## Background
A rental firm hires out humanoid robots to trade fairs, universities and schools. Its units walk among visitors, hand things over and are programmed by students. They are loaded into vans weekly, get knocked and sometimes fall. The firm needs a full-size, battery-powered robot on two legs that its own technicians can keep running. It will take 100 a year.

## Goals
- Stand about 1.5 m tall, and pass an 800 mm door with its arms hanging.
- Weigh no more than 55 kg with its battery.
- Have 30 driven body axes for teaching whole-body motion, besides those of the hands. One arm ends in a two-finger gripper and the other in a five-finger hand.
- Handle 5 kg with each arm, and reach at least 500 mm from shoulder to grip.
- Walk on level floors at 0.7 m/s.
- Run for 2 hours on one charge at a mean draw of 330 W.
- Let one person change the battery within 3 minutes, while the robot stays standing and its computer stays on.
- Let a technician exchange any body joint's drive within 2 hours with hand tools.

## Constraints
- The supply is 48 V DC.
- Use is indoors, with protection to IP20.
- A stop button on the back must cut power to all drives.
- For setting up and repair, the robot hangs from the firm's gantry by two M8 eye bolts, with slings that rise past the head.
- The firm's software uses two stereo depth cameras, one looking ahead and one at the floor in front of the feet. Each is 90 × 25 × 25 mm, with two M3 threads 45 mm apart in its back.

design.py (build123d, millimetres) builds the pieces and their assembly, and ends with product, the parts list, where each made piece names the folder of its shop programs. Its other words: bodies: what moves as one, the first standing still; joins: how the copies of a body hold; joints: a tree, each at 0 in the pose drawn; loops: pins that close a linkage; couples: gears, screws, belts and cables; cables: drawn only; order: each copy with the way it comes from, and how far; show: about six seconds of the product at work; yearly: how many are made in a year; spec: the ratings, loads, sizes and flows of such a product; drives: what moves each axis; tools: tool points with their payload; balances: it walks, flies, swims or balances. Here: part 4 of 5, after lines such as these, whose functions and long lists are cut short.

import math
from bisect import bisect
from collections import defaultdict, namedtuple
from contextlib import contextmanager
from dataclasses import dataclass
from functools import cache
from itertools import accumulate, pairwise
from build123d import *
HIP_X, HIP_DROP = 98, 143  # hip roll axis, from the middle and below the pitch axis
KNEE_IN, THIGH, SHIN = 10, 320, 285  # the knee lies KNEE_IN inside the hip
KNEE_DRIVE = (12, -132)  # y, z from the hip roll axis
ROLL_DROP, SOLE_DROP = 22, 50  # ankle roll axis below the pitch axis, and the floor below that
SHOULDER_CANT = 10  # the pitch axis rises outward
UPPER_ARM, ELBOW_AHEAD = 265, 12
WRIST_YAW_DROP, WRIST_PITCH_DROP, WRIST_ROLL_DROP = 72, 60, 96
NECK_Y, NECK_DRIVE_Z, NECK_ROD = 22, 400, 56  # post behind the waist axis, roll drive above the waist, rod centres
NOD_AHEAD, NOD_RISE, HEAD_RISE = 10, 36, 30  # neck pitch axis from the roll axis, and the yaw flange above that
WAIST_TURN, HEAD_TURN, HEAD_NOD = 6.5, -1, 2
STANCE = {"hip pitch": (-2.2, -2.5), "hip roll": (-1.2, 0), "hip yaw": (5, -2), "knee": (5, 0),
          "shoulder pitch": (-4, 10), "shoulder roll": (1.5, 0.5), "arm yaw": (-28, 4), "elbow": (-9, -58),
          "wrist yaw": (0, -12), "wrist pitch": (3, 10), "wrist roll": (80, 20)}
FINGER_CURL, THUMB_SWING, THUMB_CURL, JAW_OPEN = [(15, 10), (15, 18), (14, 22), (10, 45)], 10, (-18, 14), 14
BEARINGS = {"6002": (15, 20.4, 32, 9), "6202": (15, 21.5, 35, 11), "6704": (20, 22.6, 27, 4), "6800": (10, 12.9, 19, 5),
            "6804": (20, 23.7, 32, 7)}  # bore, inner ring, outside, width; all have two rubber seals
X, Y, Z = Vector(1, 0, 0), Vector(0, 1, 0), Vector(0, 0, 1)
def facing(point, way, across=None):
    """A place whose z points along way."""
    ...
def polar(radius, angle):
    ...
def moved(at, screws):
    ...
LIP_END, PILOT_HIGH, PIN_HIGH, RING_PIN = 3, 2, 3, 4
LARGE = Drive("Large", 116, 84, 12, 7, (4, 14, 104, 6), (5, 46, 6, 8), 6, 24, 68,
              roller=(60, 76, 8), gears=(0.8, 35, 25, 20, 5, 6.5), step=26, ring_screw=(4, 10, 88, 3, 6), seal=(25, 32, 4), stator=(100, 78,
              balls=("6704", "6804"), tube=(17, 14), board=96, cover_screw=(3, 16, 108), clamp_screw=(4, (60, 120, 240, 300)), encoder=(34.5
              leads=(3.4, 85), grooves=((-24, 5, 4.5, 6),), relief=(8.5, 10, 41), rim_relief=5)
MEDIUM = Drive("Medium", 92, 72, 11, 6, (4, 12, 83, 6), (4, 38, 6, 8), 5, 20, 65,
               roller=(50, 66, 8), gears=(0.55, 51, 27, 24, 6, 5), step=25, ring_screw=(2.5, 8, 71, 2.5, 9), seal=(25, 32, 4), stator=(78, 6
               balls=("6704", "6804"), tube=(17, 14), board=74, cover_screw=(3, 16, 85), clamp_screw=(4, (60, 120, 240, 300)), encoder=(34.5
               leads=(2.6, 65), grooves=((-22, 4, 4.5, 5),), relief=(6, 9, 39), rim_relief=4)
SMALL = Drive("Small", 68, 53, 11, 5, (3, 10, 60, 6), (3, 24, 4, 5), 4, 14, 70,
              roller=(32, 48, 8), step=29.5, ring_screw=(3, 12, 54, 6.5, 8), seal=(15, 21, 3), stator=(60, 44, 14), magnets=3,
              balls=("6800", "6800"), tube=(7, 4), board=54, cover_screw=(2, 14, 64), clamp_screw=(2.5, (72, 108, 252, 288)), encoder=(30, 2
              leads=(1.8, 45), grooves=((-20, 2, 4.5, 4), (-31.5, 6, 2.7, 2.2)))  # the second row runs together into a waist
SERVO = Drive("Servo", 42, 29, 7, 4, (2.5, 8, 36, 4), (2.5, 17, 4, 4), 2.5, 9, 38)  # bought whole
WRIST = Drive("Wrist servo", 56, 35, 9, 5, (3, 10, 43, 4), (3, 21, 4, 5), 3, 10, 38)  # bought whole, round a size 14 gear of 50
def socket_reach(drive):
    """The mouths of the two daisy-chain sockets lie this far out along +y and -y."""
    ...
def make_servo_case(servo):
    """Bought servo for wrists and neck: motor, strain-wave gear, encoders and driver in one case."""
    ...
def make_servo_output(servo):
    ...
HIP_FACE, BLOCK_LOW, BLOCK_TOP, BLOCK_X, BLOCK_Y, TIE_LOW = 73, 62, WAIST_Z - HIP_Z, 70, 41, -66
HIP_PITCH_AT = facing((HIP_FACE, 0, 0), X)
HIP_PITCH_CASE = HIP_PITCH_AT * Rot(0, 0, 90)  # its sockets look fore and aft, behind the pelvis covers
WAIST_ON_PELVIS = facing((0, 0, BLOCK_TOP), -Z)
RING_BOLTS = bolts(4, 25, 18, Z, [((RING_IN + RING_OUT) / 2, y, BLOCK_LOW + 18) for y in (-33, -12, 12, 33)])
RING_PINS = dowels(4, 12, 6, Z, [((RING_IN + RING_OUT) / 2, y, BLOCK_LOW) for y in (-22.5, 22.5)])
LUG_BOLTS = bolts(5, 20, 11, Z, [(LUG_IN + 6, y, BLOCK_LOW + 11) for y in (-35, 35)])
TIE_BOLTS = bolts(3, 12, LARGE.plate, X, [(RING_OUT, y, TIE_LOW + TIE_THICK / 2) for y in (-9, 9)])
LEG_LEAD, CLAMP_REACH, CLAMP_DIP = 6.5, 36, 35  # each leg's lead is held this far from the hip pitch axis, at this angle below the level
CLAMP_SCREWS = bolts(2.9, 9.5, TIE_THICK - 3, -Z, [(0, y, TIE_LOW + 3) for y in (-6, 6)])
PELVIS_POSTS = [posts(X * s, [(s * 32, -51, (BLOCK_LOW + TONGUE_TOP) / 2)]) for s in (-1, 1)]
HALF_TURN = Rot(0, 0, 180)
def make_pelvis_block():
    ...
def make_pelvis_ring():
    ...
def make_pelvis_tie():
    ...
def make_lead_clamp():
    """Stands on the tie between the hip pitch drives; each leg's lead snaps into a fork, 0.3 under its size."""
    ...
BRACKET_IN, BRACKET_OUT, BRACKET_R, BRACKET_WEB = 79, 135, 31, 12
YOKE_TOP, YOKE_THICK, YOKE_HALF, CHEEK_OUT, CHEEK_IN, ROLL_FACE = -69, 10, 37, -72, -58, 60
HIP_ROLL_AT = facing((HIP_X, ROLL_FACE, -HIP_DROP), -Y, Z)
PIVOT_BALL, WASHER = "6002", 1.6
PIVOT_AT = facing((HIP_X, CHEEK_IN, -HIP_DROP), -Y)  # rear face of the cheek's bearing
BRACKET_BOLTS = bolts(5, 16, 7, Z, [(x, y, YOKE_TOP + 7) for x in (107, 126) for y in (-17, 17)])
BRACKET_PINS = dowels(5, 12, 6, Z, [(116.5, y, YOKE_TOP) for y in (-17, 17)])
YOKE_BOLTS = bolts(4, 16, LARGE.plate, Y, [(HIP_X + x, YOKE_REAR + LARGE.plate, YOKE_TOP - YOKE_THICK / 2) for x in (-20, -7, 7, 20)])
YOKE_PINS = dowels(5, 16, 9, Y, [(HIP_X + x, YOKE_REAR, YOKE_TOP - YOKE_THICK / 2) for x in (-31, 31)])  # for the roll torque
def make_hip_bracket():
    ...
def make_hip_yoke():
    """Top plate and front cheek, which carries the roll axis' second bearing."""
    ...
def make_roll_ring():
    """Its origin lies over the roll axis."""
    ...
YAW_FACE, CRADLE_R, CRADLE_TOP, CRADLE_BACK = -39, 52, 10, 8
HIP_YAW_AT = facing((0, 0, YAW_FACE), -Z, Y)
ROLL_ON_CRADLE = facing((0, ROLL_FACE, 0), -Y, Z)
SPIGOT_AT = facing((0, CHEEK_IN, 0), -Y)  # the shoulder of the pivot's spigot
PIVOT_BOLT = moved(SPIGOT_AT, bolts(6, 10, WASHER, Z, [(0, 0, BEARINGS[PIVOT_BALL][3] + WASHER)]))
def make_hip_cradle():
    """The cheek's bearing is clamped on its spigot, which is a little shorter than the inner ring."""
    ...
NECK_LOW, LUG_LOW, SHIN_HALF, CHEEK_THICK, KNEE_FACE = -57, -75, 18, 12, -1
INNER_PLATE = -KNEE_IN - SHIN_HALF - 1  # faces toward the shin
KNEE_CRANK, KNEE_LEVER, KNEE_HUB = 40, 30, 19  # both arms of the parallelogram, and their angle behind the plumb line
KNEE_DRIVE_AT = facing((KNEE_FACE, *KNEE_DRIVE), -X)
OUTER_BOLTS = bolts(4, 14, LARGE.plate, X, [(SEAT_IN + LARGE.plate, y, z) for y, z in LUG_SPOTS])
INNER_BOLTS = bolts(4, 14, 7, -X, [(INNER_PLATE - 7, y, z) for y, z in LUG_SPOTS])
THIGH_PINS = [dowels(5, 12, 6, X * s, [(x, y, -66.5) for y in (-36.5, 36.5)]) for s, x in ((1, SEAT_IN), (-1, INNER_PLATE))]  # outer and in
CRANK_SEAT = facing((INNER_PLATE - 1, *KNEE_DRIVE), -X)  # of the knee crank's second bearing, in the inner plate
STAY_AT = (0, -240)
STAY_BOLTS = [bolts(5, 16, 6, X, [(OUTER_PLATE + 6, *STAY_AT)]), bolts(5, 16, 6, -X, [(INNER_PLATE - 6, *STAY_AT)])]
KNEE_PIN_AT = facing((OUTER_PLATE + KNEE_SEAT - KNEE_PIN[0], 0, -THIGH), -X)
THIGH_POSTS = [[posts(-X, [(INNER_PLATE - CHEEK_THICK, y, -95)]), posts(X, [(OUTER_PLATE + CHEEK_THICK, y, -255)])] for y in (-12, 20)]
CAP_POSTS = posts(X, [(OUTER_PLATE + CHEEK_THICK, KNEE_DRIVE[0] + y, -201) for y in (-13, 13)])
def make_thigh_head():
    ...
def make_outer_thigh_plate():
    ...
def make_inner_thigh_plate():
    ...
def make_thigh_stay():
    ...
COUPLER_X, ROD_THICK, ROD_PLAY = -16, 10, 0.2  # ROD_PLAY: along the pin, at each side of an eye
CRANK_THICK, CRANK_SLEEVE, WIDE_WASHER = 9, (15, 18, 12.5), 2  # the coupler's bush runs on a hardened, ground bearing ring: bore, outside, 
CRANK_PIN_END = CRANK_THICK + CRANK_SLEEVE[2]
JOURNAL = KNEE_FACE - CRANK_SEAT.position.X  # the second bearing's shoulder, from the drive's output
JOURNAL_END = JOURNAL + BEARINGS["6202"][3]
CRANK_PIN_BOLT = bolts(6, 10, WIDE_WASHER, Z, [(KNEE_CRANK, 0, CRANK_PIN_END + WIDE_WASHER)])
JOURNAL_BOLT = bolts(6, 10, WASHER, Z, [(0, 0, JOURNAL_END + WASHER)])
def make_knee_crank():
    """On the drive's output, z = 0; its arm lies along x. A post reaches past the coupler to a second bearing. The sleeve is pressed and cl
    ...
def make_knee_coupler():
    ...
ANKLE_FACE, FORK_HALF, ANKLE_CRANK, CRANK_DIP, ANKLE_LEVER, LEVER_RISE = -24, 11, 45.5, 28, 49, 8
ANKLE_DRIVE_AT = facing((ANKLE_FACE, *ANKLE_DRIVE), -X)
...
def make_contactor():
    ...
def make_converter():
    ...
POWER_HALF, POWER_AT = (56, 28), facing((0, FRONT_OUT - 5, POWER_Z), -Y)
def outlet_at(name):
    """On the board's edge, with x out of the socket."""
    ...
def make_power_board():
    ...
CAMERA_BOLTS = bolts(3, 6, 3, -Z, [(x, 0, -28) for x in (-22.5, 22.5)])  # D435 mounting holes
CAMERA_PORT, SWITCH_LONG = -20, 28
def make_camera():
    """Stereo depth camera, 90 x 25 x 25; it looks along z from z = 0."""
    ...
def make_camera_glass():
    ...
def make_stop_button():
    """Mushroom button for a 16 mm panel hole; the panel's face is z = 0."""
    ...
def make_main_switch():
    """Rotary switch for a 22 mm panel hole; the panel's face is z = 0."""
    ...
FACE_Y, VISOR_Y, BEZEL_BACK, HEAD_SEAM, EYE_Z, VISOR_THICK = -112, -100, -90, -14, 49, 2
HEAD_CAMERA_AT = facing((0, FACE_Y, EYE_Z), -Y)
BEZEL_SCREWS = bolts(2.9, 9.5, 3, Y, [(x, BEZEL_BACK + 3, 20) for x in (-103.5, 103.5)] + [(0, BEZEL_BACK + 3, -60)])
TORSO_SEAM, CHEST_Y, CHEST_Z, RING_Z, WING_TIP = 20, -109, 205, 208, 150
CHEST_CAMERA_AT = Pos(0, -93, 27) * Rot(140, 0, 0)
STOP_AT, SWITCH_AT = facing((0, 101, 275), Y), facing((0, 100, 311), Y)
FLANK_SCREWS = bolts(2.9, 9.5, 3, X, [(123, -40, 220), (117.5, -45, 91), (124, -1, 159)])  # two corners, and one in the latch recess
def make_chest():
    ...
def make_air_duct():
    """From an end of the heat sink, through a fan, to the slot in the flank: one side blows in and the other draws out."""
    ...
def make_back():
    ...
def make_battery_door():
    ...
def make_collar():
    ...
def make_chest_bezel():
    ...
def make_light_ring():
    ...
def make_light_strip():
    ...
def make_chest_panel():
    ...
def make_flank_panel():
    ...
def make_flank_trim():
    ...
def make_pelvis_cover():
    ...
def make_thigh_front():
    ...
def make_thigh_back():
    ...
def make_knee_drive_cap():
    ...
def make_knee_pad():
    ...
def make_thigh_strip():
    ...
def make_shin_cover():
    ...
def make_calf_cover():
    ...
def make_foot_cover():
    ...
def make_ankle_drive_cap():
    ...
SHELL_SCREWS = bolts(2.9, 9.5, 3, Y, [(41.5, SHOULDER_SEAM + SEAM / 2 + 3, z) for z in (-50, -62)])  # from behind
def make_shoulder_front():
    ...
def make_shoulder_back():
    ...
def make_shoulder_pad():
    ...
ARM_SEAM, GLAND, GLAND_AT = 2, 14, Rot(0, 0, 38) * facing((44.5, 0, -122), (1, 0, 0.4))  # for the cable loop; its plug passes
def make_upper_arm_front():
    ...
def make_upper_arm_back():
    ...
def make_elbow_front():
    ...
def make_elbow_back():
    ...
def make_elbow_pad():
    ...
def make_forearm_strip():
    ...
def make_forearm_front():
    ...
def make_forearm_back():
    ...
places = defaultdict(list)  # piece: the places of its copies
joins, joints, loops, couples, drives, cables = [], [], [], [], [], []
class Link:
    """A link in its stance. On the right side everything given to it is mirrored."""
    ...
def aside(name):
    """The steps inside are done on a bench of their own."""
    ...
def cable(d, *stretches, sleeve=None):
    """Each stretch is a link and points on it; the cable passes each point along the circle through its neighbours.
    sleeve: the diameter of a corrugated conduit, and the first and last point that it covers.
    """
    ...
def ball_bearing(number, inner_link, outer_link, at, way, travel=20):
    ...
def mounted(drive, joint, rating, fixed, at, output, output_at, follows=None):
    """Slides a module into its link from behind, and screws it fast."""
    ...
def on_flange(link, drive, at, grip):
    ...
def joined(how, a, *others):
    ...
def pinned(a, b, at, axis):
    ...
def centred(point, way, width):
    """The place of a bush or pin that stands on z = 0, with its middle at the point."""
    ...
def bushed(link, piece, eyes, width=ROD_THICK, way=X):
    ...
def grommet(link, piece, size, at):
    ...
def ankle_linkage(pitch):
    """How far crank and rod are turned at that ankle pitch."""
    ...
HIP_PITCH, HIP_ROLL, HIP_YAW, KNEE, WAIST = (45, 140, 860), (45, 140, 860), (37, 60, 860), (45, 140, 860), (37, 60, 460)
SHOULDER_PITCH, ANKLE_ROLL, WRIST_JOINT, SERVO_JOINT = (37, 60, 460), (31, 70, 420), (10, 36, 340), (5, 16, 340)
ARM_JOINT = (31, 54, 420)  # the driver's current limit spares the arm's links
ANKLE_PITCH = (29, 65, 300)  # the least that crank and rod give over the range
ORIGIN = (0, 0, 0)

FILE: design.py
def build_leg(pelvis):
    side, stance = pelvis.hand.lower() + " ", {name: pair[pelvis.side > 0] for name, pair in STANCE.items()}
    turn = lambda link, name, moves, at, axis, limits: link.hinge(side + name, side + moves, at, axis, limits, stance[name])
    stance["ankle pitch"], stance["ankle roll"] = -stance["hip pitch"] - stance["knee"], -stance["hip roll"]
    hip = turn(pelvis, "hip pitch", "hip", ORIGIN, X, (-110, 40))
    cradle = turn(hip, "hip roll", "cradle", (HIP_X, 0, -HIP_DROP), -Y, (-20, 45))
    thigh = turn(cradle, "hip yaw", "thigh", ORIGIN, Z, (-45, 45))
    shin = turn(thigh, "knee", "shin", (-KNEE_IN, 0, -THIGH), X, (-3, 125))
    cross = turn(shin, "ankle pitch", "ankle", (0, 0, -SHIN), X, (-25, 45))
    foot = turn(cross, "ankle roll", "foot", (0, 0, -ROLL_DROP), -Y, (-20, 20))

    knee_crank = thigh.hinge(side + "knee crank", side + "knee crank", KNEE_DRIVE_AT.position, X, stance=stance["knee"])
    coupler = knee_crank.hinge(side + "coupler pin", side + "coupler", (COUPLER_X - KNEE_FACE, *KNEE_EYE), X, stance=-stance["knee"])
    pinned(coupler, shin, (COUPLER_X + KNEE_IN, *KNEE_EYE), X)
    crank_turn, rod_turn = ankle_linkage(stance["ankle pitch"])
    crank_eye, (lever_y, lever_z) = polar(ANKLE_CRANK, 180 + CRANK_DIP), polar(ANKLE_LEVER, LEVER_RISE)
    crank = shin.hinge(side + "ankle crank", side + "ankle crank", ANKLE_DRIVE_AT.position, X, stance=crank_turn)
    link = crank.hinge(side + "rod pin", side + "ankle rod", (-ANKLE_FACE, *crank_eye), X, stance=rod_turn - crank_turn)
    pinned(link, cross, (0, lever_y, lever_z), X)

    with aside(side + "pelvis side") as pelvis_side:
        pelvis.dowel(pelvis.put("Pelvis ring", even="y"), RING_PINS)
        mounted(LARGE, hip.joint, HIP_PITCH, pelvis, HIP_PITCH_CASE, hip, HIP_PITCH_AT)
    pelvis.step([pelvis_side], -Z, 60)
    pelvis.screw(RING_BOLTS, LUG_BOLTS)
    yield  # the pelvis is closed before the legs go on

    with aside(side + "leg") as leg:
        hip.put("Roll ring", at=Pos(HIP_X, 0))
        mounted(LARGE, cradle.joint, HIP_ROLL, hip, HIP_ROLL_AT, cradle, ROLL_ON_CRADLE)
        spigot = cradle.put("Hip cradle", -Y)
        on_flange(cradle, LARGE, ROLL_ON_CRADLE, CRADLE_BACK)
        mounted(MEDIUM, thigh.joint, HIP_YAW, cradle, HIP_YAW_AT, thigh, HIP_YAW_AT)
        with aside(side + "yoke") as yoke:
            cheek = hip.put_own("hip yoke")
            rings = ball_bearing(PIVOT_BALL, (cradle, SPIGOT_AT), (hip, PIVOT_AT), Location(), Y)
            joins.extend([a, b, "press"] for a, b in zip(rings, (spigot, cheek)))
            hip.dowel(cheek, YOKE_PINS, BRACKET_PINS)
        hip.step([yoke], -Y, 140)
        hip.screw(YOKE_BOLTS)
        cradle.put("Washer", -Y, at=SPIGOT_AT * Pos(0, 0, BEARINGS[PIVOT_BALL][3]))
        cradle.screw(PIVOT_BOLT, kind="Button screw M")

        thigh.dowel(thigh.put("Thigh head", -Z, even="y"), *THIGH_PINS)
        on_flange(thigh, MEDIUM, HIP_YAW_AT, 6)
        with aside(side + "thigh side") as thigh_side:
            thigh.put_own("outer thigh plate")
            knee_arm = facing(ORIGIN, -X, Vector(0, *KNEE_EYE))
            mounted(LARGE, shin.joint, KNEE, thigh, KNEE_DRIVE_AT, knee_crank, knee_arm, knee_crank.joint)
            with aside(side + "knee crank") as sleeved_crank:
                journal = knee_crank.put("Knee crank", at=knee_arm, even="y")
                joined("press", journal, knee_crank.put("Crank sleeve", -X, at=knee_arm * Pos(KNEE_CRANK, 0, CRANK_THICK)))
            knee_crank.step([sleeved_crank], -X)
            on_flange(knee_crank, LARGE, knee_arm, 4)
            thigh.put("Thigh stay", -X, at=facing((INNER_PLATE, *STAY_AT), X))
            thigh.screw(STAY_BOLTS[0])
        thigh.step([thigh_side], X, 80)
        thigh.screw(OUTER_BOLTS)

        with aside(side + "lower leg") as lower_leg:
            frame = shin.put_own("shin frame")
            joined("press", frame, *(shin.put("Flanged bush", way, 25, facing(way * SHIN_HALF, way)) for way in (X, -X)))
            with aside(side + "coupler") as bushed_coupler:
                down = Vector(0, -KNEE_DRIVE[0], -THIGH - KNEE_DRIVE[1])
                bushed(coupler, coupler.put("Knee coupler", at=facing(ORIGIN, X, down), even="z"), [("18x20x10", ORIGIN), ("10x12x10", down)])
            shin.step([bushed_coupler], Y, 60)
            joined("press", frame, shin.put("Dowel 10x35", X, 45, centred((0, *KNEE_EYE), X, 35)))
            arm = facing(ORIGIN, -X, Vector(0, *crank_eye))
            mounted(SMALL, cross.joint, ANKLE_PITCH, shin, ANKLE_DRIVE_AT, crank, arm, crank.joint)
            crank.put("Ankle crank", -X, at=arm, even="y")
            on_flange(crank, SMALL, arm, 6)

            with aside(side + "foot") as whole_foot:
                foot.dowel(foot.put("Foot mount"), MOUNT_PINS)
                below = Pos(0, 0, -ROLL_DROP)
                mounted(SMALL, foot.joint, ANKLE_ROLL, foot, ANKLE_ROLL_CASE, cross, below * ANKLE_ROLL_AT)
                piece = cross.put("Ankle cross", Y, at=below)
                on_flange(cross, SMALL, below * ANKLE_ROLL_AT, 5)
                bushed(cross, piece, [("10x12x20", ORIGIN)], 20)
                joined("press", piece, cross.put(f"Dowel 10x{HEEL_PIN}", Y, 40, below * HEEL_PIN_AT))
                with aside(side + "ankle rod") as bushed_rod:
                    bushed(link, link.put("Ankle rod"), [("8x10x10", ORIGIN), ("6x8x10", (0, *tuple(LEVER_EYE - CRANK_EYE)[:2]))])
                cross.step([bushed_rod], Z, 40)
                joined("press", piece, cross.put("Dowel 6x20", X, 40, centred((0, lever_y, lever_z), X, 20)))
                with aside(side + "heel post") as heel_post:
                    bushed(foot, post := foot.put("Heel post"), [("10x12x10", (0, HEEL_Y + HEEL_THICK / 2, 0))], way=Y)
                    foot.dowel(post, HEEL_PINS)
                foot.step([heel_post], Y, 60)
                plate = foot.put_own("foot plate", -Z)
                foot.screw(MOUNT_BOLTS, HEEL_BOLTS)
                foot.put_own("ankle drive cap", -Y)
                foot.screw(DRIVE_CAP_SCREWS)
                foot.put_own("foot cover", Z, 260)
                foot.screw(SHOE_SCREWS)
                joined("glue", plate, foot.put_own("sole", -Z))
            shin.step([whole_foot], -Z, 200)
            shin.put("Shoulder screw 10x36", -X, 55, ANKLE_PIN_AT)
            for piece, x in ("Washer", SHIN_HALF), ("Locknut", SHIN_HALF + WASHER):
                shin.steer(shin.has(piece, facing((x, 0, -SHIN), X)), (X, 10.5), (X + Z, 60))
            crank.put("Shoulder screw 8x20", X, 40, facing((ROD_THICK / 2 + ROD_PLAY - ANKLE_FACE, *crank_eye), X))

        thigh.step([lower_leg], -X, 100)
        knee_crank.put("Wide washer", -X, at=knee_arm * Pos(KNEE_CRANK, 0, CRANK_PIN_END))
        knee_crank.screw(moved(knee_arm, CRANK_PIN_BOLT), kind="Button screw M")
        plate = thigh.put_own("inner thigh plate", -X)
        thigh.screw(INNER_BOLTS, STAY_BOLTS[1])
        rings = ball_bearing("6202", (knee_crank, knee_arm * Pos(0, 0, JOURNAL)), (thigh, CRANK_SEAT), Location(), -X)
        joins.extend([a, b, "press"] for a, b in zip(rings, (journal, plate)))
        knee_crank.put("Washer", -X, at=knee_arm * Pos(0, 0, JOURNAL_END))
        knee_crank.screw(moved(knee_arm, JOURNAL_BOLT), kind="Button screw M")
        thigh.put("Shoulder screw 12x50", -X, 70, KNEE_PIN_AT)

        shin.put_own("shin cover", -Y, 90)
        shin.screw(*SHIN_POSTS)
        shin.put_own("calf cover", Y, 60)
        shin.screw(CALF_POSTS)
        front = thigh.put_own("thigh front", -Y, 110)
        thigh.put_own("thigh back", Y, 100)
        thigh.screw(*THIGH_POSTS[0], *THIGH_POSTS[1])
        thigh.put_own("knee drive cap", X, 70)
        thigh.screw(CAP_POSTS)
        joined("glue", front, thigh.put_own("knee pad", -Y), thigh.put_own("thigh strip", -Y))

    bracket = hip.put("Hip bracket", X, even="y")
    on_flange(hip, LARGE, HIP_PITCH_AT, BRACKET_WEB)
    grommet(hip, bracket, "24x9", HIP_PITCH_AT * Pos(0, 0, BRACKET_WEB))
    hip.step([leg], -Z, 60)
    hip.screw(BRACKET_BOLTS)
    grommet(hip, bracket, "15x18", Pos(HIP_X, 0, YOKE_TOP + 7))
    yield hip, cradle, thigh, shin, cross, foot


def build_gripper(hand):
    hand, stroke = hand.seen_from(1), (JAW_X - NUT_X) * math.tan(math.radians(JAW_OPEN))
    joints.append({"name": "gripper", "type": "slide", "on": hand.name, "moves": "gripper nut", "at": hand.point((0, 0, JAW_Z)),
                   "axis": hand.way(-Z), "range": [round(v - stroke, 3) for v in (-3, 6)]})
    nut = Link("gripper nut", hand.frame * Pos(0, 0, -stroke))
    with aside("gripper") as gripper:
        base = hand.put("Gripper base")
        hand.step(motor := [hand.has("Pusher case"), nut.has("Pusher rod")], Z, 60)
        hand.screw(PUSHER_BOLTS)
        crosshead = nut.put("Gripper nut", -Z)
        nut.screw(NUT_BOLT)
        hand.put("Gripper housing", Z, 70)
        hand.screw(GRIP_SCREWS)
        for s, turn, name in (1, Location(), "outer jaw"), (-1, HALF_TURN, "inner jaw"):
            jaw = hand.hinge(name, name, (s * JAW_X, 0, JAW_Z), -Y * s, stance=JAW_OPEN)
            with aside(name) as finger:
                jaw.put("Knuckle", at=turn)
                soft = jaw.put("Soft finger", -Z, at=turn)
                jaw.screw(FINGER_SCREWS, beyond=20)
                joined("glue", soft, jaw.put("Finger pad", -X * s, 10, turn * PAD_AT))
            hand.step([finger], -Z)
            joined("press", base, hand.put("Dowel 3x18", Y, at=centred((s * JAW_X, 0, JAW_Z), Y, 18)))
            joined("press", crosshead, nut.put("Dowel 3x16", Y, at=centred((s * NUT_X, 0, JAW_Z), Y, 16)))
            loops.append({"type": "slot", "between": [jaw.name, nut.name], "at": nut.point((s * NUT_X, 0, JAW_Z)), "axis": hand.way(Y), "along": jaw.way(X)})
    drives.append({"joint": "gripper", "by": motor, "rated": 350, "peak": 700, "speed": 9})
    return gripper


def build_hand(hand):
    """The bought five-finger hand, with ten driven joints."""
    parts = [hand.has("Hand back"), palm := hand.has("Hand palm")]

    def member(link, holder, name, piece, at, axis, limits, stance):
        link = link.hinge(name, name, at, axis, limits, stance, **({"after": {"thumb swing": 45}} if "index" in name else {}))  # the thumb swings aside first
        parts.append(copy := link.has(piece))
        drives.append({"joint": name, "by": [holder, copy], "rated": 0.5, "peak": 1, "speed": 260})
        return link, copy

    for name, at, (first, second) in zip(("index", "middle", "ring", "little"), KNUCKLES, FINGER_CURL):
        base = member(hand, palm, f"{name} knuckle", "Finger base", at, Y, (0, 85), first)
        member(*base, f"{name} tip", "Finger tip", (0, 0, -PHALANX), Y, (0, 80), second)
    root = member(hand, palm, "thumb swing", "Thumb root", THUMB_AT, Z, (0, 85), THUMB_SWING)
    thumb, _ = member(*root, "thumb bend", "Finger base", THUMB_REACH, -Y, (-25, 45), THUMB_CURL[0])
    parts.append(thumb.has("Finger tip", Pos(0, 0, -PHALANX) * Rot(0, -THUMB_CURL[1], 0)))
    return parts


def build_arm(torso):
    side, stance = torso.hand.lower() + " ", {name: pair[torso.side > 0] for name, pair in STANCE.items()}
    turn = lambda link, name, moves, at, axis, limits: link.hinge(side + name, side + moves, at, axis, limits, stance[name])
    wing = Link(torso.name, torso.place(CANT), torso.side)
    bracket = turn(wing, "shoulder pitch", "shoulder", ORIGIN, X, (-170, 60))
    level = Link(bracket.name, bracket.place(Rot(0, SHOULDER_CANT, 0)), torso.side)
    cup = turn(level, "shoulder roll", "shoulder cup", ORIGIN, -Y, (-10, 130))  # the joint's own range; the torso meets the arm 3 inward
    arm = turn(cup, "arm yaw", "upper arm", ORIGIN, Z, (-90, 90))
    elbow = turn(arm, "elbow", "elbow", (0, -ELBOW_AHEAD, -UPPER_ARM), X, (-130, 0))
    wrist = turn(elbow, "wrist yaw", "wrist", (0, WRIST_Y, -WRIST_YAW_DROP), -Y, (-40, 40))
    forearm = turn(wrist, "wrist pitch", "forearm", (0, 0, -WRIST_PITCH_DROP), X, (-60, 60))
    hand = turn(forearm, "wrist roll", "hand", (0, 0, -WRIST_ROLL_DROP), Z, (-90, 90))

    with aside(side + "shoulder plate") as plate:
        torso.dowel(wing.put("Shoulder plate", even="z"), *(frame_dowels(WING_PINS, way) for way in (Y, -Y)))
        mounted(MEDIUM, bracket.joint, SHOULDER_PITCH, wing, SHOULDER_PITCH_AT, bracket, SHOULDER_PITCH_AT)
    torso.step([plate], Y, 120)
    torso.screw(frame_bolts(WING_SPOTS, -Y))
    yield  # the torso is closed before the arms go on

    wing.put("Hoist post", Z, 45, HOIST_BOLTS[0].spots[0])
    bracket.put_own("shoulder bracket", X)
    on_flange(bracket, MEDIUM, SHOULDER_PITCH_AT, 6)
    mounted(SMALL, cup.joint, ARM_JOINT, bracket, ARM_ROLL_AT, cup, ARM_ROLL_AT)
    with aside(side + "arm") as whole_arm:
        cup.put_own("shoulder cup")
        mounted(SMALL, arm.joint, ARM_JOINT, cup, ARM_YAW_CASE, arm, ARM_YAW_AT)
        arm.put_own("arm bone", -Z)
        on_flange(arm, SMALL, ARM_YAW_AT, 7)
        hub = facing((ELBOW_FACE, 0, 0), X)
        mounted(SMALL, elbow.joint, ARM_JOINT, arm, ELBOW_AT, elbow, hub)
        elbow.put_own("elbow link", X)
        on_flange(elbow, SMALL, hub, 5)
        mounted(WRIST, wrist.joint, WRIST_JOINT, elbow, WRIST_YAW_AT, wrist, WRIST_YAW_HUB)
        with aside(side + "forearm") as whole_forearm:
            forearm.put("Forearm frame", even="y")
            mounted(SERVO, hand.joint, SERVO_JOINT, forearm, WRIST_ROLL_AT, hand, HEAD_YAW_AT)
            pitch_hub = Pos(0, 0, -WRIST_PITCH_DROP) * WRIST_PITCH_AT
            mounted(WRIST, forearm.joint, WRIST_JOINT, forearm, WRIST_PITCH_AT, wrist, pitch_hub)
            wrist.put_own("wrist link", -X)
            on_flange(wrist, WRIST, pitch_hub, 3)
            piece = hand.put("Wrist flange", -Z)
            on_flange(hand, SERVO, HEAD_YAW_AT, 4)
            grommet(hand, piece, "9x2", HEAD_YAW_AT * Pos(0, 0, 4))
            forearm.put_own("forearm front", -Y, 50)
            forearm.put_own("forearm back", Y, 50)
            forearm.screw(*FOREARM_POSTS)
        elbow.step([whole_forearm], -Y, 90)
        on_flange(wrist, WRIST, WRIST_YAW_HUB, WRIST_LINK)
        arm.put_own("upper arm front", -Y, 60)
        grommet(arm, arm.put_own("upper arm back", Y, 60), "14x8", GLAND_AT)
        arm.screw(*ARM_POSTS)
        front = elbow.put_own("elbow front", -Y, 70)
        elbow.put_own("elbow back", Y, 70)
        elbow.screw(*ELBOW_POSTS)
        joined("glue", front, elbow.put_own("elbow pad", X), elbow.put_own("forearm strip", -Y))
        hand.step(build_hand(hand) if torso.side > 0 else [build_gripper(hand)], -Z)
        hand.screw(*CUFF_BOLTS)
    cup.steer(whole_arm, (Y, PIN_HIGH + 1), (X, 150))
    on_flange(cup, SMALL, ARM_ROLL_AT, EAR_GRIP)
    front = cup.put_own("shoulder front", -Y, 70)
    cup.put_own("shoulder back", Y, 70)
    cup.screw(SHOULDER_POSTS)
    cup.screw(SHELL_SCREWS, beyond=40)
    joined("glue", front, cup.put_own("shoulder pad", X - Y + Z))
    yield bracket, cup, arm, elbow, wrist, forearm, hand


def put_camera(link, at):
    way = Plane(at).z_dir
    link.step([link.has("Depth camera", at), link.has("Camera glass", at)], way)
    link.screw(moved(at, CAMERA_BOLTS))


def build_neck(torso):
    top = (0, NECK_Y, NECK_DRIVE_Z + NECK_ROD)
    gimbal = torso.hinge("neck roll", "neck gimbal", top, Y, (-20, 20))
    nod = gimbal.hinge("neck pitch", "neck", (0, -NOD_AHEAD, NOD_RISE), X, (-25, 25), HEAD_NOD)
    head = nod.hinge("neck yaw", "head", (0, 0, HEAD_RISE), Z, (-60, 60), HEAD_TURN)
    rocker = torso.hinge("neck rocker", "neck rocker", (0, NECK_Y, NECK_DRIVE_Z), Y)
    hub = Pos(0, -NECK_Y, -NECK_DRIVE_Z) * NECK_ROLL_AT
    rod_screw = lambda link, x: link.put("Shoulder screw 4x5", Y, 15, facing((x, ROD_FACE + 5, 0), Y))
    with aside("neck") as neck:
        torso.dowel(torso.put("Neck deck"), *(frame_dowels(DECK_PINS, way) for way in (Y, -Y)))
        bushed(torso, torso.put("Neck post", Z), [("6x8x10", top)], way=Y)
        torso.screw(POST_BOLTS)
        mounted(SERVO, gimbal.joint, SERVO_JOINT, torso, NECK_ROLL_AT, rocker, hub)
        rocker.put("Neck rocker", Y, at=hub)
        on_flange(rocker, SERVO, hub, 4)
        for name, x in ("left neck rod", ROCKER), ("right neck rod", -ROCKER):
            link = rocker.hinge(name, name, (x, ROD_Y, 0), Y)
            link.put("Neck rod", Y, at=facing(ORIGIN, Y, Z))
            rod_screw(rocker, x)
            pinned(link, gimbal, (x, ROD_Y, 0), Y)
    torso.step([neck], Y, 120)
    torso.screw(frame_bolts(DECK_SPOTS, -Y))
    yield  # the collar goes over the neck before the head

    with aside("head frame") as head_frame:
        head.put("Head plate")
        mounted(SERVO, head.joint, SERVO_JOINT, head, HEAD_YAW_AT, nod, yaw_hub := Pos(0, 0, HEAD_RISE) * HEAD_YAW_AT)
        nod.put("Nod bracket", -Z)
        on_flange(nod, SERVO, yaw_hub, 4)
        with aside("gimbal") as whole_gimbal:
            gimbal.put("Neck gimbal")
            mounted(SERVO, nod.joint, SERVO_JOINT, gimbal, NOD_AT, nod, hub := facing((NOD_AT.position.X, 0, 0), X))
        nod.step([whole_gimbal], -X, 60)
        on_flange(nod, SERVO, hub, 4)
    torso.step([head_frame], Z, 60)
    gimbal.put("Shoulder screw 6x16", -Y, 25, GIMBAL_PIN_AT)
    for x in ROCKER, -ROCKER:
        rod_screw(gimbal, x)
    with aside("face") as face:
        bezel = head.put("Face bezel")
        put_camera(head, HEAD_CAMERA_AT)
        joined("glue", head.put("Visor", Y), bezel, head.put("Screen", Y))
        head.put("Head front", Y)
        head.screw(BEZEL_SCREWS, beyond=80)
    head.step([face], -Y, 110)
    back = head.put("Head back", Y, 110)
    head.screw(*HEAD_POSTS[0], *HEAD_POSTS[1])
    for side in 1, -1:
        joined("glue", back, head.seen_from(side).put_own("ear panel", X))
    yield gimbal, head

def build_robot():
    lean = math.cos(math.radians(STANCE["hip pitch"][1]))
    pelvis = Link("pelvis", Pos(0, 0, SOLE_DROP + ROLL_DROP + (HIP_DROP + THIGH + SHIN) * lean))
    torso = pelvis.hinge("waist", "torso", (0, 0, BLOCK_TOP), Z, (-90, 90), WAIST_TURN)
    grommet(pelvis, pelvis.put("Pelvis block"), "20x20", facing((0, 0, BLOCK_LOW), -Z))
    with aside("waist") as waist:
        torso.dowel(torso.put("Torso base"), *(frame_dowels(BASE_PINS, way) for way in (Y, -Y)))
        mounted(MEDIUM, torso.joint, WAIST, torso, WAIST_CASE, pelvis, WAIST_ON_PELVIS)
    pelvis.step([waist], Z)
    on_flange(pelvis, MEDIUM, WAIST_ON_PELVIS, 6)
    lower = [build_leg(pelvis.seen_from(side)) for side in (1, -1)]
    for limb in lower:
        next(limb)
    with aside("pelvis tie") as tie:
        pelvis.put("Pelvis tie")
        pelvis.put("Lead clamp", Z)
        pelvis.screw(CLAMP_SCREWS)
    pelvis.step([tie], -Y, 100)
    for turn in Location(), HALF_TURN:
        pelvis.screw(moved(turn, TIE_BOLTS))
    for turn, way in (Location(), -Y), (HALF_TURN, Y):
        pelvis.put("Pelvis cover", way, 90, turn)
        pelvis.screw(*(moved(turn, screws) for screws in PELVIS_POSTS))
    legs = [next(limb) for limb in lower]

    with aside("front plate") as front_plate:
        plate = torso.put("Front plate")
        torso.step([torso.has("Cable gland", spot) for spot in BATTERY_GLANDS.spots], Y, 12)
        for flank in torso, torso.seen_from(-1):
            grommet(flank, plate, "15x5", FEED_AT)
            joined("press", plate, flank.put("Edge guard", -Y, 25, facing((CABLE_WINDOW[0], FRONT_OUT, CABLE_WINDOW[1]), -Y)))
        for unit in "Contactor", "Converter", "Buffer pack":
            torso.put(unit, Y)
        torso.screw(UNIT_BOLTS, BUFFER_BOLTS)
        for unit in "Computer", "Inertial sensor", "Loudspeaker", "Battery socket":
            torso.put(unit, -Y)
        for flank in torso, torso.seen_from(-1):
            with aside(flank.hand.lower() + " duct") as duct:
                flank.put_own("air duct")
                flank.put("Fan", Y, 50, FAN_AT, "y")
            flank.step([duct], -Y, 60)
            flank.screw(DUCT_SCREWS)
        torso.step([torso.has("Board spacer", facing((x, FRONT_OUT, z), -Y)) for x, z in POWER_SPOTS], -Y)
        torso.put("Power board", -Y, at=POWER_AT)
        torso.screw(COMPUTER_BOLTS, IMU_BOLTS, SPEAKER_BOLTS, POWER_BOLTS, SOCKET_BOLTS)
    torso.step([front_plate], -Y, 80)
    torso.screw(frame_bolts(BASE_SPOTS, -Y))
    with aside("shelf") as shelf:
        torso.put("Battery shelf")
        for screws in CLIP_BOLTS:
            torso.put("Cable clip", -Z, 15, screws.spots[0] * Pos(0, 0, -CLIP_TAB))
            torso.screw(screws)
    torso.step([shelf], Y, 120)
    torso.screw(frame_bolts(SHELF_SPOTS, -Y))
    upper = [build_arm(torso), build_arm(torso.seen_from(-1)), build_neck(torso)]
    for limb in upper:
        next(limb)
    with aside("back plate") as back_plate:
        torso.put("Back plate")
        torso.put("Changeover", -Y)
        torso.screw(CHANGEOVER_BOLTS)
    torso.step([back_plate], Y, 60)
    torso.screw(frame_bolts(FRAME_SPOTS, Y))
    with aside("chest") as whole_chest:
        chest = torso.put("Chest")
        put_camera(torso, CHEST_CAMERA_AT)
        joined("glue", torso.put("Chest bezel", -Y), chest, *(torso.put(piece, -Y) for piece in ("Light strip", "Light ring")), torso.put("Chest panel", -Y))
    torso.step([whole_chest], -Y, 150)
    torso.screw(CHEST_SCREWS)
    with aside("back") as whole_back:
        torso.put("Back")
        for piece, at in ("Stop button", STOP_AT), ("Main switch", SWITCH_AT):
            torso.put(piece, Y, at=at)
            torso.put(f"{piece} nut", -Y, at=at)
    torso.step([whole_back], Y, 100)
    torso.screw(BACK_POSTS)
    torso.put("Collar", Z, 140)
    torso.screw(COLLAR_POSTS)
    for side in 1, -1:
        flank = torso.seen_from(side)
        flank.put_own("flank panel", X)
        flank.screw(FLANK_SCREWS)
        joined("glue", chest, flank.put_own("flank trim", X))
    with aside("battery") as battery:
        torso.put("Battery")
        torso.put("Battery door", Y)
        torso.screw(DOOR_POSTS)
    torso.step([battery], Y, 160)
    torso.screw(BATTERY_BOLTS)
    *arms, (gimbal, head) = (next(limb) for limb in upper)
    return pelvis, torso, gimbal, head, arms, legs


pelvis, torso, gimbal, head, arms, legs = build_robot()

# From the stance, with the arms hanging, limbs would meet: these joints have their whole range once the controller has moved others aside
ARMS_OUT = {"left shoulder roll": 60, "right shoulder roll": 60}
ASIDE = {"waist": ARMS_OUT}
for own, other in ("left ", "right "), ("right ", "left "):
    ASIDE |= {own + name: {own + "shoulder roll": 60} for name in ("shoulder pitch", "arm yaw", "elbow", "wrist yaw", "wrist pitch", "wrist roll", "hip pitch")}
    ASIDE |= {own + name: ARMS_OUT | {other + "hip roll": 20} for name in ("hip roll", "hip yaw")}
for joint in joints:
    if joint["name"] in ASIDE:
        joint["after"] = ASIDE[joint["name"]]


# ---------------------------------------------------------------- cables
def plug(drive, at, which):
    """At the mouth of one of a drive's two sockets."""
    return (at * Pos(0, which * (socket_reach(drive) + 1), 3.5 - drive.length)).position


def outlet(name, pole=0):
    return (POWER_AT * outlet_at(name) * Pos(0, pole * POLE, PACK_PLUG[1] / 2 if pole else 4)).position


def computer_socket(name):
    x, end = COMPUTER_SOCKETS[name]
    return x, FRONT_OUT - 14, COMPUTER_Z + 51 * end


def battery_pole(pole):
    return pole * POLE, FRONT_OUT - 6, SOCKET_Z


def contactor_stud(y, z):
    """On its outer end."""
    return RELAY_AT[0] - UNIT_HALF, y, RELAY_AT[1] + z


def contactor_inlet(x):
    return RELAY_AT[0] + x, FRONT_IN + 46, RELAY_AT[1] - 4


def changeover_stud(end, y, z):
    return end * CHANGEOVER[0], y, z


def changeover_top(x):
    return x, BACK_IN - CHANGEOVER[1] / 2, CHANGEOVER[3]


def switch_terminal(x):
    return (SWITCH_AT * Pos(x, 0, -SWITCH_LONG)).position


def gland(which, y):
    return BATTERY_GLANDS.spots[which].position + Y * y


def waist_way(side, z):
    """The two legs' feeds lie side by side in the waist drive."""
    return 0, side * LEG_LEAD / 2, z


def feed_hole(side):
    return side * FEED_AT.position.X, FRONT_OUT + PLATE / 2, FEED_AT.position.Z


def clip_eye(which, x):
    return (CLIP_BOLTS[which].spots[0] * Pos(x, -CLIP_REACH, CLIP_RISE + 0.2 - CLIP_TAB)).position


def lead_fork(out):
    return 0, *polar(CLAMP_REACH + out, -CLAMP_DIP)


def fan_lead(side):
    return side * (FAN_X + FAN_THICK / 2), FAN_AT.position.Y - 8, COMPUTER_Z + FAN_SIZE / 2


def camera_socket(at):
    return (at * Pos(45, 0, CAMERA_PORT)).position


# Rails. 48 V, 100 A peak: battery with its fuse and button, socket, changeover, contactor and power board, on two cores of 10 mm2. There a fuse feeds each
#   chain of drivers: left leg 25 A, waist and right leg 25 A, each shoulder's three drives 20 A, each arm from the elbow on 10 A, neck 10 A.
#   The controller holds a chain to twice its fuse, for a second at most. A chain's cable holds the 48 V pair and a CAN pair, in silicone:
#   2.5 mm2 (6.5 across) down to the knees, 1.5 mm2 (5) to the ankles and in the shoulders, 0.75 mm2 (4) in arms and neck.
# The changeover keeps the buffer pack off the bus, and charged, while the battery gives over 40 V. Without the battery it switches to the buffer and tells
#   the computer, which stands still, and crouches and sits down before the 40 Wh (7 minutes) are spent. The empty bay's socket stays dead.
# The main switch on the back breaks the buffer's lead with one pole and the changeover's enable line with the other: off, nothing behind the two packs is live.
# 24 V, 8 A: converter, fed from the contactor's inlet; for the computer, both fans, the light strip and the contactor's coil.
# 5 V, 3 A: the computer's USB, for both cameras, the screen and the inertial sensor. Its amplifier feeds the loudspeaker.
# Five CAN FD buses run from the computer through the power board: each leg, each arm, and the neck. A jumper terminates the last driver of a chain.
# Each motor's three phase leads (Large 4 mm2, Medium 2.5, Small 1) and its thermistor end on its own driver board, which carries its two encoder chips.
# The joints have no brakes: for commissioning and repair the robot hangs on a gantry by the two hoist posts in its shoulders.
# The stop button lies in the coil's lead: it drops the contactor and with it all drives, while the computer stays on.

# Through the hollow waist drive to the left hip
cable(6.5, (torso, outlet("left leg"), (48.5, -70, 222), (73, -69.5, 215), feed_hole(1), (90, -25, 203), (97, -10.5, 143.5), (113, -7.5, 100.5),
      (102.5, -5.5, 78.5), (90, -4.5, 73), clip_eye(0, 4), clip_eye(0, -4), (50.5, -5, 73.5), (32, -5.5, 82.5), (23, -5, 84.5), (6, -3.5, 78),
      waist_way(-1, MEDIUM.length - 1), waist_way(-1, MEDIUM.length - 5)), (pelvis, waist_way(-1, BLOCK_LOW + 12), waist_way(-1, BLOCK_LOW + 8),
      (0, -6, 55.5), (-1.5, -25.5, 42.5), (-6.5, -58.5, 44), (-5, -74, 36.5), (4.5, -76.5, 7.5), plug(LARGE, HIP_PITCH_CASE, 1)))
# From the waist drive, through it to the right hip
cable(6.5, (torso, plug(MEDIUM, WAIST_CASE, -1), (28.5, 17, 76), (16.5, 11, 83), (4.5, 5, 77), waist_way(1, MEDIUM.length - 1),
      waist_way(1, MEDIUM.length - 5)), (pelvis, waist_way(1, BLOCK_LOW + 12), waist_way(1, BLOCK_LOW + 8), (0, 6, 55.5), (1.5, 25.5, 42.5),
      (5.5, 57, 44.5), (4, 75, 35.5), (-4.5, 76.5, 7.5), (HALF_TURN * Pos(plug(LARGE, HIP_PITCH_CASE, 1))).position))
# To the waist drive
cable(6.5, (torso, outlet("waist"), (-48, -74.5, 219), (-71.5, -72.5, 215), feed_hole(-1), (-89.5, -31.5, 199), (-97.5, -23.5, 144), (-114.5, -21, 100),
      (-102, -20, 77), (-96, -20, 74), clip_eye(1, -4), clip_eye(1, 4), (-40, -22, 67), plug(MEDIUM, WAIST_CASE, 1)))
# Battery socket to changeover, minus
cable(6.5, (torso, battery_pole(-1), (-15, -74, 218), (-35, -86.5, 225.5), (-60, -74, 235.5), gland(0, -8), gland(0, -5), gland(0, 19), gland(0, 22),
      (-61.5, 5, 240), (-54.5, 22.5, 243.5), changeover_stud(-1, 37, 247)))
# Battery socket to changeover, plus
cable(6.5, (torso, battery_pole(1), (-4, -80.5, 213.5), (-31, -88.5, 217), (-59.5, -85.5, 228.5), (-78.5, -73.5, 235.5), gland(1, -8), gland(1, -5),
      gland(1, 19), gland(1, 22), (-80.5, 9.5, 238.5), (-63.5, 35.5, 242), changeover_stud(-1, 48, 247)))
# Changeover to contactor, plus
cable(6.5, (torso, changeover_top(-34), (-34, 30, 278), (-34, 14.5, 286), contactor_inlet(-7)))
# Changeover to contactor, minus
cable(6.5, (torso, changeover_top(-20), (-20, 30, 278), (-20, 14.5, 286), contactor_inlet(7)))
# Contactor to power board, plus
cable(6.5, (torso, contactor_stud(-30, 4), (-72, -32.5, 305.5), (-80.5, -55, 315.5), (-65.5, -76, 314.5), (-42.5, -76.5, 297.5),
      outlet("motor supply", 1)))
# Contactor to power board, minus
cable(6.5, (torso, contactor_stud(-30, 14), (-68.5, -32.5, 314.5), (-84, -54.5, 325), (-67, -83.5, 325.5), (-34, -81, 304.5), outlet("motor supply", -1)))
# Buffer pack to main switch
cable(5, (torso, (30, FRONT_IN + 56, BUFFER_Z), (31, 13.5, 265), (29.5, 26, 288.5), (19, 49, 308.5), switch_terminal(5)))
# Main switch to changeover: the buffer's two cores and the enable pair
cable(5, (torso, switch_terminal(-5), (-1.5, 57.5, 300), (2, 46.5, 283.5), changeover_top(4)))
# The changeover's status
cable(3, (torso, changeover_stud(1, 42, 258), (55, 26, 263), (66.5, -18, 267), (80, -42.5, 268), (82.5, -57, 264), (67.5, -74.5, 240), (41.5, -73, 212),
      computer_socket("changeover")))
# The battery's monitor and thermistor
cable(3, (torso, (0, FRONT_OUT - 6, SOCKET_Z - 4), (-8, -67, 206), computer_socket("battery")))
# Converter to power board
cable(4, (torso, (CONVERTER_AT[0] + UNIT_HALF, -34, CONVERTER_AT[1] + 14), (65.5, -43.5, 317.5), (76, -56, 317.5), (71.5, -74.5, 314), (41.5, -72, 292.5),
      outlet("logic supply")))
# The contactor's coil
cable(3, (torso, outlet("coil"), (-23, -78, 291), (-58, -75, 291), (-68.5, -60, 289), (-66.5, -43, 289), contactor_stud(-42, -4)))
# Stop button
cable(3, (torso, outlet("stop"), (30, -69.5, 294), (67, -68.5, 303.5), (69.5, -51.5, 295.5), (58, -20.5, 271), (42, 16.5, 272), (14, 59, 274),
      (STOP_AT * Pos(0, 0, -24)).position))
# The computer's supply and CAN buses
cable(6, (torso, outlet("computer"), (19, -67, 211), computer_socket("supply")))
# Left fan
cable(3, (torso, outlet("left fan"), (14, -70, 216), (56, -80, 200), fan_lead(1)))
# Right fan
cable(3, (torso, outlet("right fan"), (-28, -67, 217), (-60, -76, 197), fan_lead(-1)))
# Light ring
cable(3, (torso, outlet("light"), (6, -70, 221), (38, -86, 226), (42.5, CHEST_Y + 11.5, RING_Z + 20)))
# Inertial sensor
cable(3, (torso, computer_socket("sensor"), (-34, -64, 71), (-17, FRONT_OUT - 6, IMU_Z)))
# Loudspeaker
cable(3, (torso, computer_socket("loudspeaker"), (-48.5, -69.5, 213), (-56.5, -71.5, 270), (-47.5, -66, 310.5), (-29, FRONT_OUT - 7, SPEAKER_Z)))
# Chest camera
cable(4, (torso, computer_socket("chest camera"), (42, -74, 60), camera_socket(CHEST_CAMERA_AT)))
# To the neck roll servo
cable(4, (torso, outlet("neck"), (0, -71, 308.5), (-0.5, -68, 348), (0, -52.5, 367), (0, -19, 383.5), plug(SERVO, NECK_ROLL_AT, 1)))
# Head camera
cable(4, (torso, computer_socket("head camera"), (29.5, -74.5, 260.5), (34, -82, 294.5), (22, -60.5, 362), (16, -36, 365.5), (11, 5, 348), (7, 31, 346.5),
      (2, 47, 410.5), (3.5, 43.5, 436)), (head, (17.5, 18.5, 29), (21.5, 11.5, 36), (39, -60, 48), camera_socket(HEAD_CAMERA_AT)))
# Screen and microphone
cable(4, (torso, computer_socket("screen"), (-27, -71.5, 211), (-20.5, -80.5, 300), (-18, -60.5, 362), (-14, -36, 365.5), (-9, 3, 349), (-6, 30.5, 346),
      (-3, 47, 407), (-3, 41.5, 450)), (head, (-15, 31.5, 8), (-23.5, 5, 21), (-29, -61, 14), (-30, VISOR_Y + 7, 10)))
# To the neck pitch servo
cable(4, (torso, plug(SERVO, NECK_ROLL_AT, -1), (0.5, -10, 424), (-1, 3.5, 441.5), (-11.5, 8, 455.5)), (gimbal, plug(SERVO, NOD_AT, -1)))
# To the neck yaw servo
cable(4, (gimbal, plug(SERVO, NOD_AT, 1)), (head, (-34, 0, 4), (-59, -10, 29), (-64, -27, 42), (-14, -36, 43), plug(SERVO, HEAD_YAW_AT, 1)))
# Contactor to converter
cable(4, (torso, (RELAY_AT[0] + UNIT_HALF, -20, RELAY_AT[1]), (0, -20, RELAY_AT[1]), (CONVERTER_AT[0] - UNIT_HALF, -20, CONVERTER_AT[1])))

for hip, cradle, thigh, shin, cross, foot in legs:
    seat = Link(pelvis.name, pelvis.frame if hip.side > 0 else pelvis.frame * HALF_TURN)  # the legs' leads pass each other between the hip drives
    # Through the lead clamp and the hollow hip drive to the roll drive
    cable(6.5, (seat, plug(LARGE, HIP_PITCH_CASE, -1), (8, 69.75, -0.5), (5, 80.25, -19), (1, 69.5, -37.5), (-0.75, 50.5, -38.75), (-0.75, 41.5, -33),
          lead_fork(4), lead_fork(-4), (-1, 18.5, -13.75), (-1, 11.5, -8.75), (2.5, 4, -3.25), (11, -1.5, 0.75), (20.5, -3, 1.75), (33.5, -1.5, 0.75)),
          (hip, (59.75, 0, 1.75), (77.5, 0, 1.25), (93.5, 0.25, -8.5), (100.75, -0.5, -30.5), (96.75, -1.5, -60.5), (100, 2, -81.75),
          (125.25, 33.25, -97.25), (142.5, 62, -94.25), (148.75, 106.25, -96), (156.5, 125, -113.5), (153, 128.75, -133.25), plug(LARGE, HIP_ROLL_AT, -1)))
    # To the yaw drive
    cable(6.5, (hip, plug(LARGE, HIP_ROLL_AT, 1), (38, 128, -117.5), (44.5, 110, -94), (52, 66.5, -93.5)), (cradle, (-51, 24.5, 41.5), (-46, 7, 29.5),
          plug(MEDIUM, HIP_YAW_AT, -1)))
    # To the knee drive
    cable(6.5, (cradle, plug(MEDIUM, HIP_YAW_AT, 1), (51, 5, 21), (66, 35, -22)), (thigh, (66, 16, -65), plug(LARGE, KNEE_DRIVE_AT, -1)))
    # Past the knee to the ankle pitch drive
    cable(5, (thigh, plug(LARGE, KNEE_DRIVE_AT, 1), (63, 12, -188.5), (51, 12.5, -215), (40.5, 7, -299.5)), (shin, (37, -1.5, -17), (40.5, 7.5, -58.5),
          plug(SMALL, ANKLE_DRIVE_AT, -1)))
    # To the ankle roll drive
    cable(5, (shin, plug(SMALL, ANKLE_DRIVE_AT, 1), (39.5, 14.5, -147), (-22, 29, -161.5), (-29.5, 24.5, -175), (-30, 18, -203.5), (-26, -2, -254.5)),
          (foot, (-32.5, -33, 24.5), (-34, -57, 26), (-35.5, -75.5, 25.5), (-30, -87, 19.5), plug(SMALL, ANKLE_ROLL_CASE, -1)), sleeve=(8, 5, 7))

pitch_drive = CANT * SHOULDER_PITCH_AT
for bracket, cup, arm, elbow, wrist, forearm, hand in arms:
    flank = torso.seen_from(arm.side)  # on the right it mirrors the sockets of the left side
    # To the shoulder pitch drive
    cable(5, (flank, outlet("left shoulder"), (65.5, -61.5, 261.5), (73, -54.5, 285.5), (69.5, -39.5, 319), (68, -7, 339), plug(MEDIUM, pitch_drive, 1)))
    # To the wrist roll servo
    cable(4, (forearm, plug(WRIST, WRIST_PITCH_AT, 1), (9, 4.5, -33.5), (5, 14, -50), plug(SERVO, WRIST_ROLL_AT, -1)))

flank, (bracket, cup, arm, elbow, wrist, forearm, hand) = torso, arms[0]
# Under the armpit to the yaw drive; its loop pays out as the arm rises overhead
cable(5, (flank, plug(MEDIUM, pitch_drive, -1), (92.5, 13, 249.5), (115, 31, 239.5), (131, 31.5, 235.5), (147.5, 38.5, 216.5), (150, 72, 211),
      (152, 105, 219.5), (152, 110, 255.5), (152.5, 81, 274.5)), (bracket, (-42.5, 50.5, -40), (-48.5, 25, -36.5)), (cup, (-35, -5.5, -37.5),
      plug(SMALL, ARM_YAW_CASE, -1)), sleeve=(9, 4, 8))
# On to the roll drive, with a turn of slack under the cover
cable(5, (cup, plug(SMALL, ARM_YAW_CASE, 1), (33.5, 6, -37), (38, -20.5, -37)), (bracket, (19, -36, -32.5), (14.5, -39.5, -20), (19.5, -39, -5.5),
      plug(SMALL, ARM_ROLL_AT, 1)))
# Through the hollow pitch drive, and round the shoulder to the elbow drive
cable(4, (flank, outlet("left arm"), (71.5, -65, 271), (78.5, -51.5, 282.5), (72.5, -28.5, 291), (70.5, -6.5, 295.5), (82.5, 7.5, 298), (123.5, 10, 302.5)),
      (bracket, (-43.5, 4, 6.5), (-35.5, 22, 30.5), (-32, 35.5, 32), (-20, 54.5, 24)), (cup, (51, 44, 21), (100, 34, -18), (108, 28, -48)),
      (arm, (98, 43, -98), (79, 43, -117), (41.5, 31.5, -120.5), (31, 25, -124.5), (1.5, 21, -168), (-17, 19.5, -193.5), (-36, -9, -229.5),
      plug(SMALL, ELBOW_AT, 1)), sleeve=(9, 10, 16))
# To the wrist yaw servo
cable(4, (arm, plug(SMALL, ELBOW_AT, -1), (-39.5, -25.5, -297)), (elbow, (-18, -8.5, -44.5), (12.5, 5, -40.5), (13, 23.5, -32.5), (5, 40.5, -37),
      plug(WRIST, WRIST_YAW_AT, 1)))
# To the wrist pitch servo
cable(4, (elbow, plug(WRIST, WRIST_YAW_AT, -1), (3, 43, -105)), (wrist, (15, 24, -49.5)), (forearm, (26.5, 0.5, -10.5), (31.5, -17.5, 7), (16.5, -7, 26),
      plug(WRIST, WRIST_PITCH_AT, -1)))
# Through the roll servo to the hand
cable(4, (forearm, plug(SERVO, WRIST_ROLL_AT, 1), (-3, -24, -54), (-5.5, -23, -34.5), (-2, -6, -30.5), (0, 2, -40), (0, 0.5, -61)), (hand, (0, 0, -15)))

flank, (bracket, cup, arm, elbow, wrist, forearm, hand) = torso.seen_from(-1), arms[1]
# Under the armpit to the yaw drive; its loop pays out as the arm rises overhead
cable(5, (flank, plug(MEDIUM, pitch_drive, -1), (93, 13, 249), (114.5, 29.5, 239.5), (130.5, 32.5, 235.5), (146, 41.5, 218.5), (150, 72, 211),
      (152, 104, 220), (151.5, 109.5, 255), (153, 80.5, 272.5)), (bracket, (-43.5, 49.5, -40.5), (-47, 25, -36.5)), (cup, (-34.5, -5.5, -37.5),
      plug(SMALL, ARM_YAW_CASE, -1)), sleeve=(9, 4, 8))
# On to the roll drive, with a turn of slack under the cover
cable(5, (cup, plug(SMALL, ARM_YAW_CASE, 1), (32, 8, -38), (37, -20.5, -36.5)), (bracket, (18.5, -35.5, -31.5), (15, -40, -17), (20, -39, -5.5),
      plug(SMALL, ARM_ROLL_AT, 1)))
# Through the hollow pitch drive, and round the shoulder to the elbow drive
cable(4, (flank, outlet("left arm"), (72, -65, 271), (79, -52, 282.5), (73, -28.5, 291), (71, -7, 295.5), (82, 7.5, 298), (123.5, 9.5, 302.5)),
      (bracket, (-43.5, 4, 6.5), (-35.5, 22, 30.5), (-32, 35, 32), (-20.5, 54, 26.5), (27, 55, 20), (45, 49, 12)), (cup, (72, 23, -63)),
      (arm, (40.5, 31.5, -118), (31, 25, -125), (-8, 22, -170.5), (-16.5, 20, -192.5), (-35.5, -9.5, -229), plug(SMALL, ELBOW_AT, 1)), sleeve=(9, 10, 14))
# To the wrist yaw servo
cable(4, (arm, plug(SMALL, ELBOW_AT, -1)), (elbow, (-35, -2, -40), (-22.5, -10, -47), (11.5, 7, -40.5), (12, 24, -33.5), (5, 40, -37),
      plug(WRIST, WRIST_YAW_AT, 1)))
# To the wrist pitch servo
cable(4, (elbow, plug(WRIST, WRIST_YAW_AT, -1), (3, 43, -104.5)), (wrist, (13.5, 25.5, -53)), (forearm, (26.5, 0, -8.5), (28, -15, 7), (18, -9.5, 23),
      plug(WRIST, WRIST_PITCH_AT, -1)))
# Through the roll servo to the gripper
cable(4, (forearm, plug(SERVO, WRIST_ROLL_AT, 1), (-3.5, -24.5, -53), (-6.5, -23, -34.5), (-3, -7, -30), (0, 1.5, -39), (0, 0.5, -60.5)),
      (hand, (0, 0, GRIP_LOW + 48)))


def copies(name, piece):
    return [place * piece for place in places[name]]


if __name__ == "__main__":
    assembly = Compound(children=[
        *copies("Pelvis block", make_pelvis_block()),  # Pelvis block
        *copies("Torso base", make_torso_base()),  # Torso base
        *copies("Pelvis ring", make_pelvis_ring()),  # Pelvis ring
        *copies("Pelvis tie", make_pelvis_tie()),  # Pelvis tie
        *copies("Lead clamp", make_lead_clamp()),  # Lead clamp
        *copies("Pelvis cover", make_pelvis_cover()),  # Pelvis cover
        *copies("Roll ring", make_roll_ring()),  # Roll ring
        *copies("Hip cradle", make_hip_cradle()),  # Hip cradle
        *copies("Left hip yoke", make_hip_yoke(1)),  # Left hip yoke
        *copies("Thigh head", make_thigh_head()),  # Thigh head
        *copies("Left outer thigh plate", make_outer_thigh_plate(1)),  # Left outer thigh plate
        *copies("Knee crank", make_knee_crank()),  # Knee crank
        *copies("Thigh stay", make_thigh_stay()),  # Thigh stay
        *copies("Left shin frame", make_shin_frame(1)),  # Left shin frame
        *copies("Knee coupler", make_knee_coupler()),  # Knee coupler
        *copies("Ankle crank", make_ankle_crank()),  # Ankle crank
        *copies("Foot mount", make_foot_mount()),  # Foot mount
        *copies("Ankle cross", make_ankle_cross()),  # Ankle cross
        *copies("Ankle rod", make_ankle_rod()),  # Ankle rod
        *copies("Heel post", make_heel_post()),  # Heel post
        *copies("Left foot plate", make_foot_plate(1)),  # Left foot plate
        *copies("Left ankle drive cap", make_ankle_drive_cap(1)),  # Left ankle drive cap
        *copies("Left foot cover", make_foot_cover(1)),  # Left foot cover
        *copies("Left sole", make_sole(1)),  # Left sole
        *copies("Left inner thigh plate", make_inner_thigh_plate(1)),  # Left inner thigh plate
        *copies("Left shin cover", make_shin_cover(1)),  # Left shin cover
        *copies("Left calf cover", make_calf_cover(1)),  # Left calf cover
        *copies("Left thigh front", make_thigh_front(1)),  # Left thigh front
        *copies("Left thigh back", make_thigh_back(1)),  # Left thigh back
        *copies("Left knee drive cap", make_knee_drive_cap(1)),  # Left knee drive cap
        *copies("Left knee pad", make_knee_pad(1)),  # Left knee pad
        *copies("Left thigh strip", make_thigh_strip(1)),  # Left thigh strip
        *copies("Hip bracket", make_hip_bracket()),  # Hip bracket
        *copies("Right hip yoke", make_hip_yoke(-1)),  # Right hip yoke
        *copies("Right outer thigh plate", make_outer_thigh_plate(-1)),  # Right outer thigh plate
        *copies("Right shin frame", make_shin_frame(-1)),  # Right shin frame
        *copies("Right foot plate", make_foot_plate(-1)),  # Right foot plate
        *copies("Right ankle drive cap", make_ankle_drive_cap(-1)),  # Right ankle drive cap
        *copies("Right foot cover", make_foot_cover(-1)),  # Right foot cover
        *copies("Right sole", make_sole(-1)),  # Right sole
        *copies("Right inner thigh plate", make_inner_thigh_plate(-1)),  # Right inner thigh plate
        *copies("Right shin cover", make_shin_cover(-1)),  # Right shin cover
        *copies("Right calf cover", make_calf_cover(-1)),  # Right calf cover
        *copies("Right thigh front", make_thigh_front(-1)),  # Right thigh front
        *copies("Right thigh back", make_thigh_back(-1)),  # Right thigh back
        *copies("Right knee drive cap", make_knee_drive_cap(-1)),  # Right knee drive cap
        *copies("Right knee pad", make_knee_pad(-1)),  # Right knee pad
        *copies("Right thigh strip", make_thigh_strip(-1)),  # Right thigh strip
        *copies("Front plate", make_front_plate()),  # Front plate
        *copies("Contactor", make_contactor()),  # Contactor
        *copies("Converter", make_converter()),  # Converter
        *copies("Computer", make_computer()),  # Computer
        *copies("Inertial sensor", make_inertial_sensor()),  # Inertial sensor
        *copies("Loudspeaker", make_loudspeaker()),  # Loudspeaker
        *copies("Battery socket", make_battery_socket()),  # Battery socket
        *copies("Buffer pack", make_buffer_pack()),  # Buffer pack
        *copies("Changeover", make_changeover()),  # Changeover
        *copies("Fan", make_fan()),  # Fan
        *copies("Left air duct", make_air_duct(1)),  # Left air duct
        *copies("Right air duct", make_air_duct(-1)),  # Right air duct
        *copies("Power board", make_power_board()),  # Power board
        *copies("Battery shelf", make_battery_shelf()),  # Battery shelf
        *copies("Shoulder plate", make_shoulder_plate()),  # Shoulder plate
        *copies("Neck deck", make_neck_deck()),  # Neck deck
        *copies("Hoist post", make_hoist_post()),  # Hoist post
        *copies("Neck post", make_neck_post()),  # Neck post
        *copies("Servo case", make_servo_case(SERVO)),  # Servo case
        *copies("Servo output", make_servo_output(SERVO)),  # Servo output
        *copies("Neck rocker", make_neck_rocker()),  # Neck rocker
        *copies("Back plate", make_back_plate()),  # Back plate
        *copies("Chest", make_chest()),  # Chest
        *copies("Depth camera", make_camera()),  # Depth camera
        *copies("Camera glass", make_camera_glass()),  # Camera glass
        *copies("Chest bezel", make_chest_bezel()),  # Chest bezel
        *copies("Light strip", make_light_strip()),  # Light strip
        *copies("Light ring", make_light_ring()),  # Light ring
        *copies("Chest panel", make_chest_panel()),  # Chest panel
        *copies("Back", make_back()),  # Back
        *copies("Stop button", make_stop_button()),  # Stop button
        *copies("Main switch", make_main_switch()),  # Main switch
        *copies("Collar", make_collar()),  # Collar
        *copies("Left flank panel", make_flank_panel(1)),  # Left flank panel
        *copies("Left flank trim", make_flank_trim(1)),  # Left flank trim
        *copies("Right flank panel", make_flank_panel(-1)),  # Right flank panel
        *copies("Right flank trim", make_flank_trim(-1)),  # Right flank trim
        *copies("Battery", make_battery()),  # Battery
        *copies("Battery door", make_battery_door()),  # Battery door
        *copies("Left shoulder bracket", make_shoulder_bracket(1)),  # Left shoulder bracket
        *copies("Left shoulder cup", make_shoulder_cup(1)),  # Left shoulder cup
        *copies("Left arm bone", make_arm_bone(1)),  # Left arm bone

        *copies("Left elbow link", make_elbow_link(1)),  # Left elbow link
        *copies("Wrist servo case", make_servo_case(WRIST)),  # Wrist servo case
        *copies("Wrist servo output", make_servo_output(WRIST)),  # Wrist servo output
        *copies("Forearm frame", make_forearm_frame()),  # Forearm frame
        *copies("Left wrist link", make_wrist_link(1)),  # Left wrist link
        *copies("Wrist flange", make_wrist_flange()),  # Wrist flange
        *copies("Left forearm front", make_forearm_front(1)),  # Left forearm front
        *copies("Left forearm back", make_forearm_back(1)),  # Left forearm back
        *copies("Left upper arm front", make_upper_arm_front(1)),  # Left upper arm front
        *copies("Left upper arm back", make_upper_arm_back(1)),  # Left upper arm back
        *copies("Left elbow front", make_elbow_front(1)),  # Left elbow front
        *copies("Left elbow back", make_elbow_back(1)),  # Left elbow back
        *copies("Left elbow pad", make_elbow_pad(1)),  # Left elbow pad
        *copies("Left forearm strip", make_forearm_strip(1)),  # Left forearm strip
        *copies("Hand back", make_hand_back()),  # Hand back
        *copies("Hand palm", make_hand_palm()),  # Hand palm
        *copies("Finger base", make_finger_base()),  # Finger base
        *copies("Finger tip", make_finger_tip()),  # Finger tip
        *copies("Thumb root", make_thumb_root()),  # Thumb root
        *copies("Left shoulder front", make_shoulder_front(1)),  # Left shoulder front
        *copies("Left shoulder back", make_shoulder_back(1)),  # Left shoulder back
        *copies("Left shoulder pad", make_shoulder_pad(1)),  # Left shoulder pad
        *copies("Right shoulder bracket", make_shoulder_bracket(-1)),  # Right shoulder bracket
        *copies("Right shoulder cup", make_shoulder_cup(-1)),  # Right shoulder cup
        *copies("Right arm bone", make_arm_bone(-1)),  # Right arm bone
        *copies("Right elbow link", make_elbow_link(-1)),  # Right elbow link
        *copies("Right wrist link", make_wrist_link(-1)),  # Right wrist link
        *copies("Right forearm front", make_forearm_front(-1)),  # Right forearm front
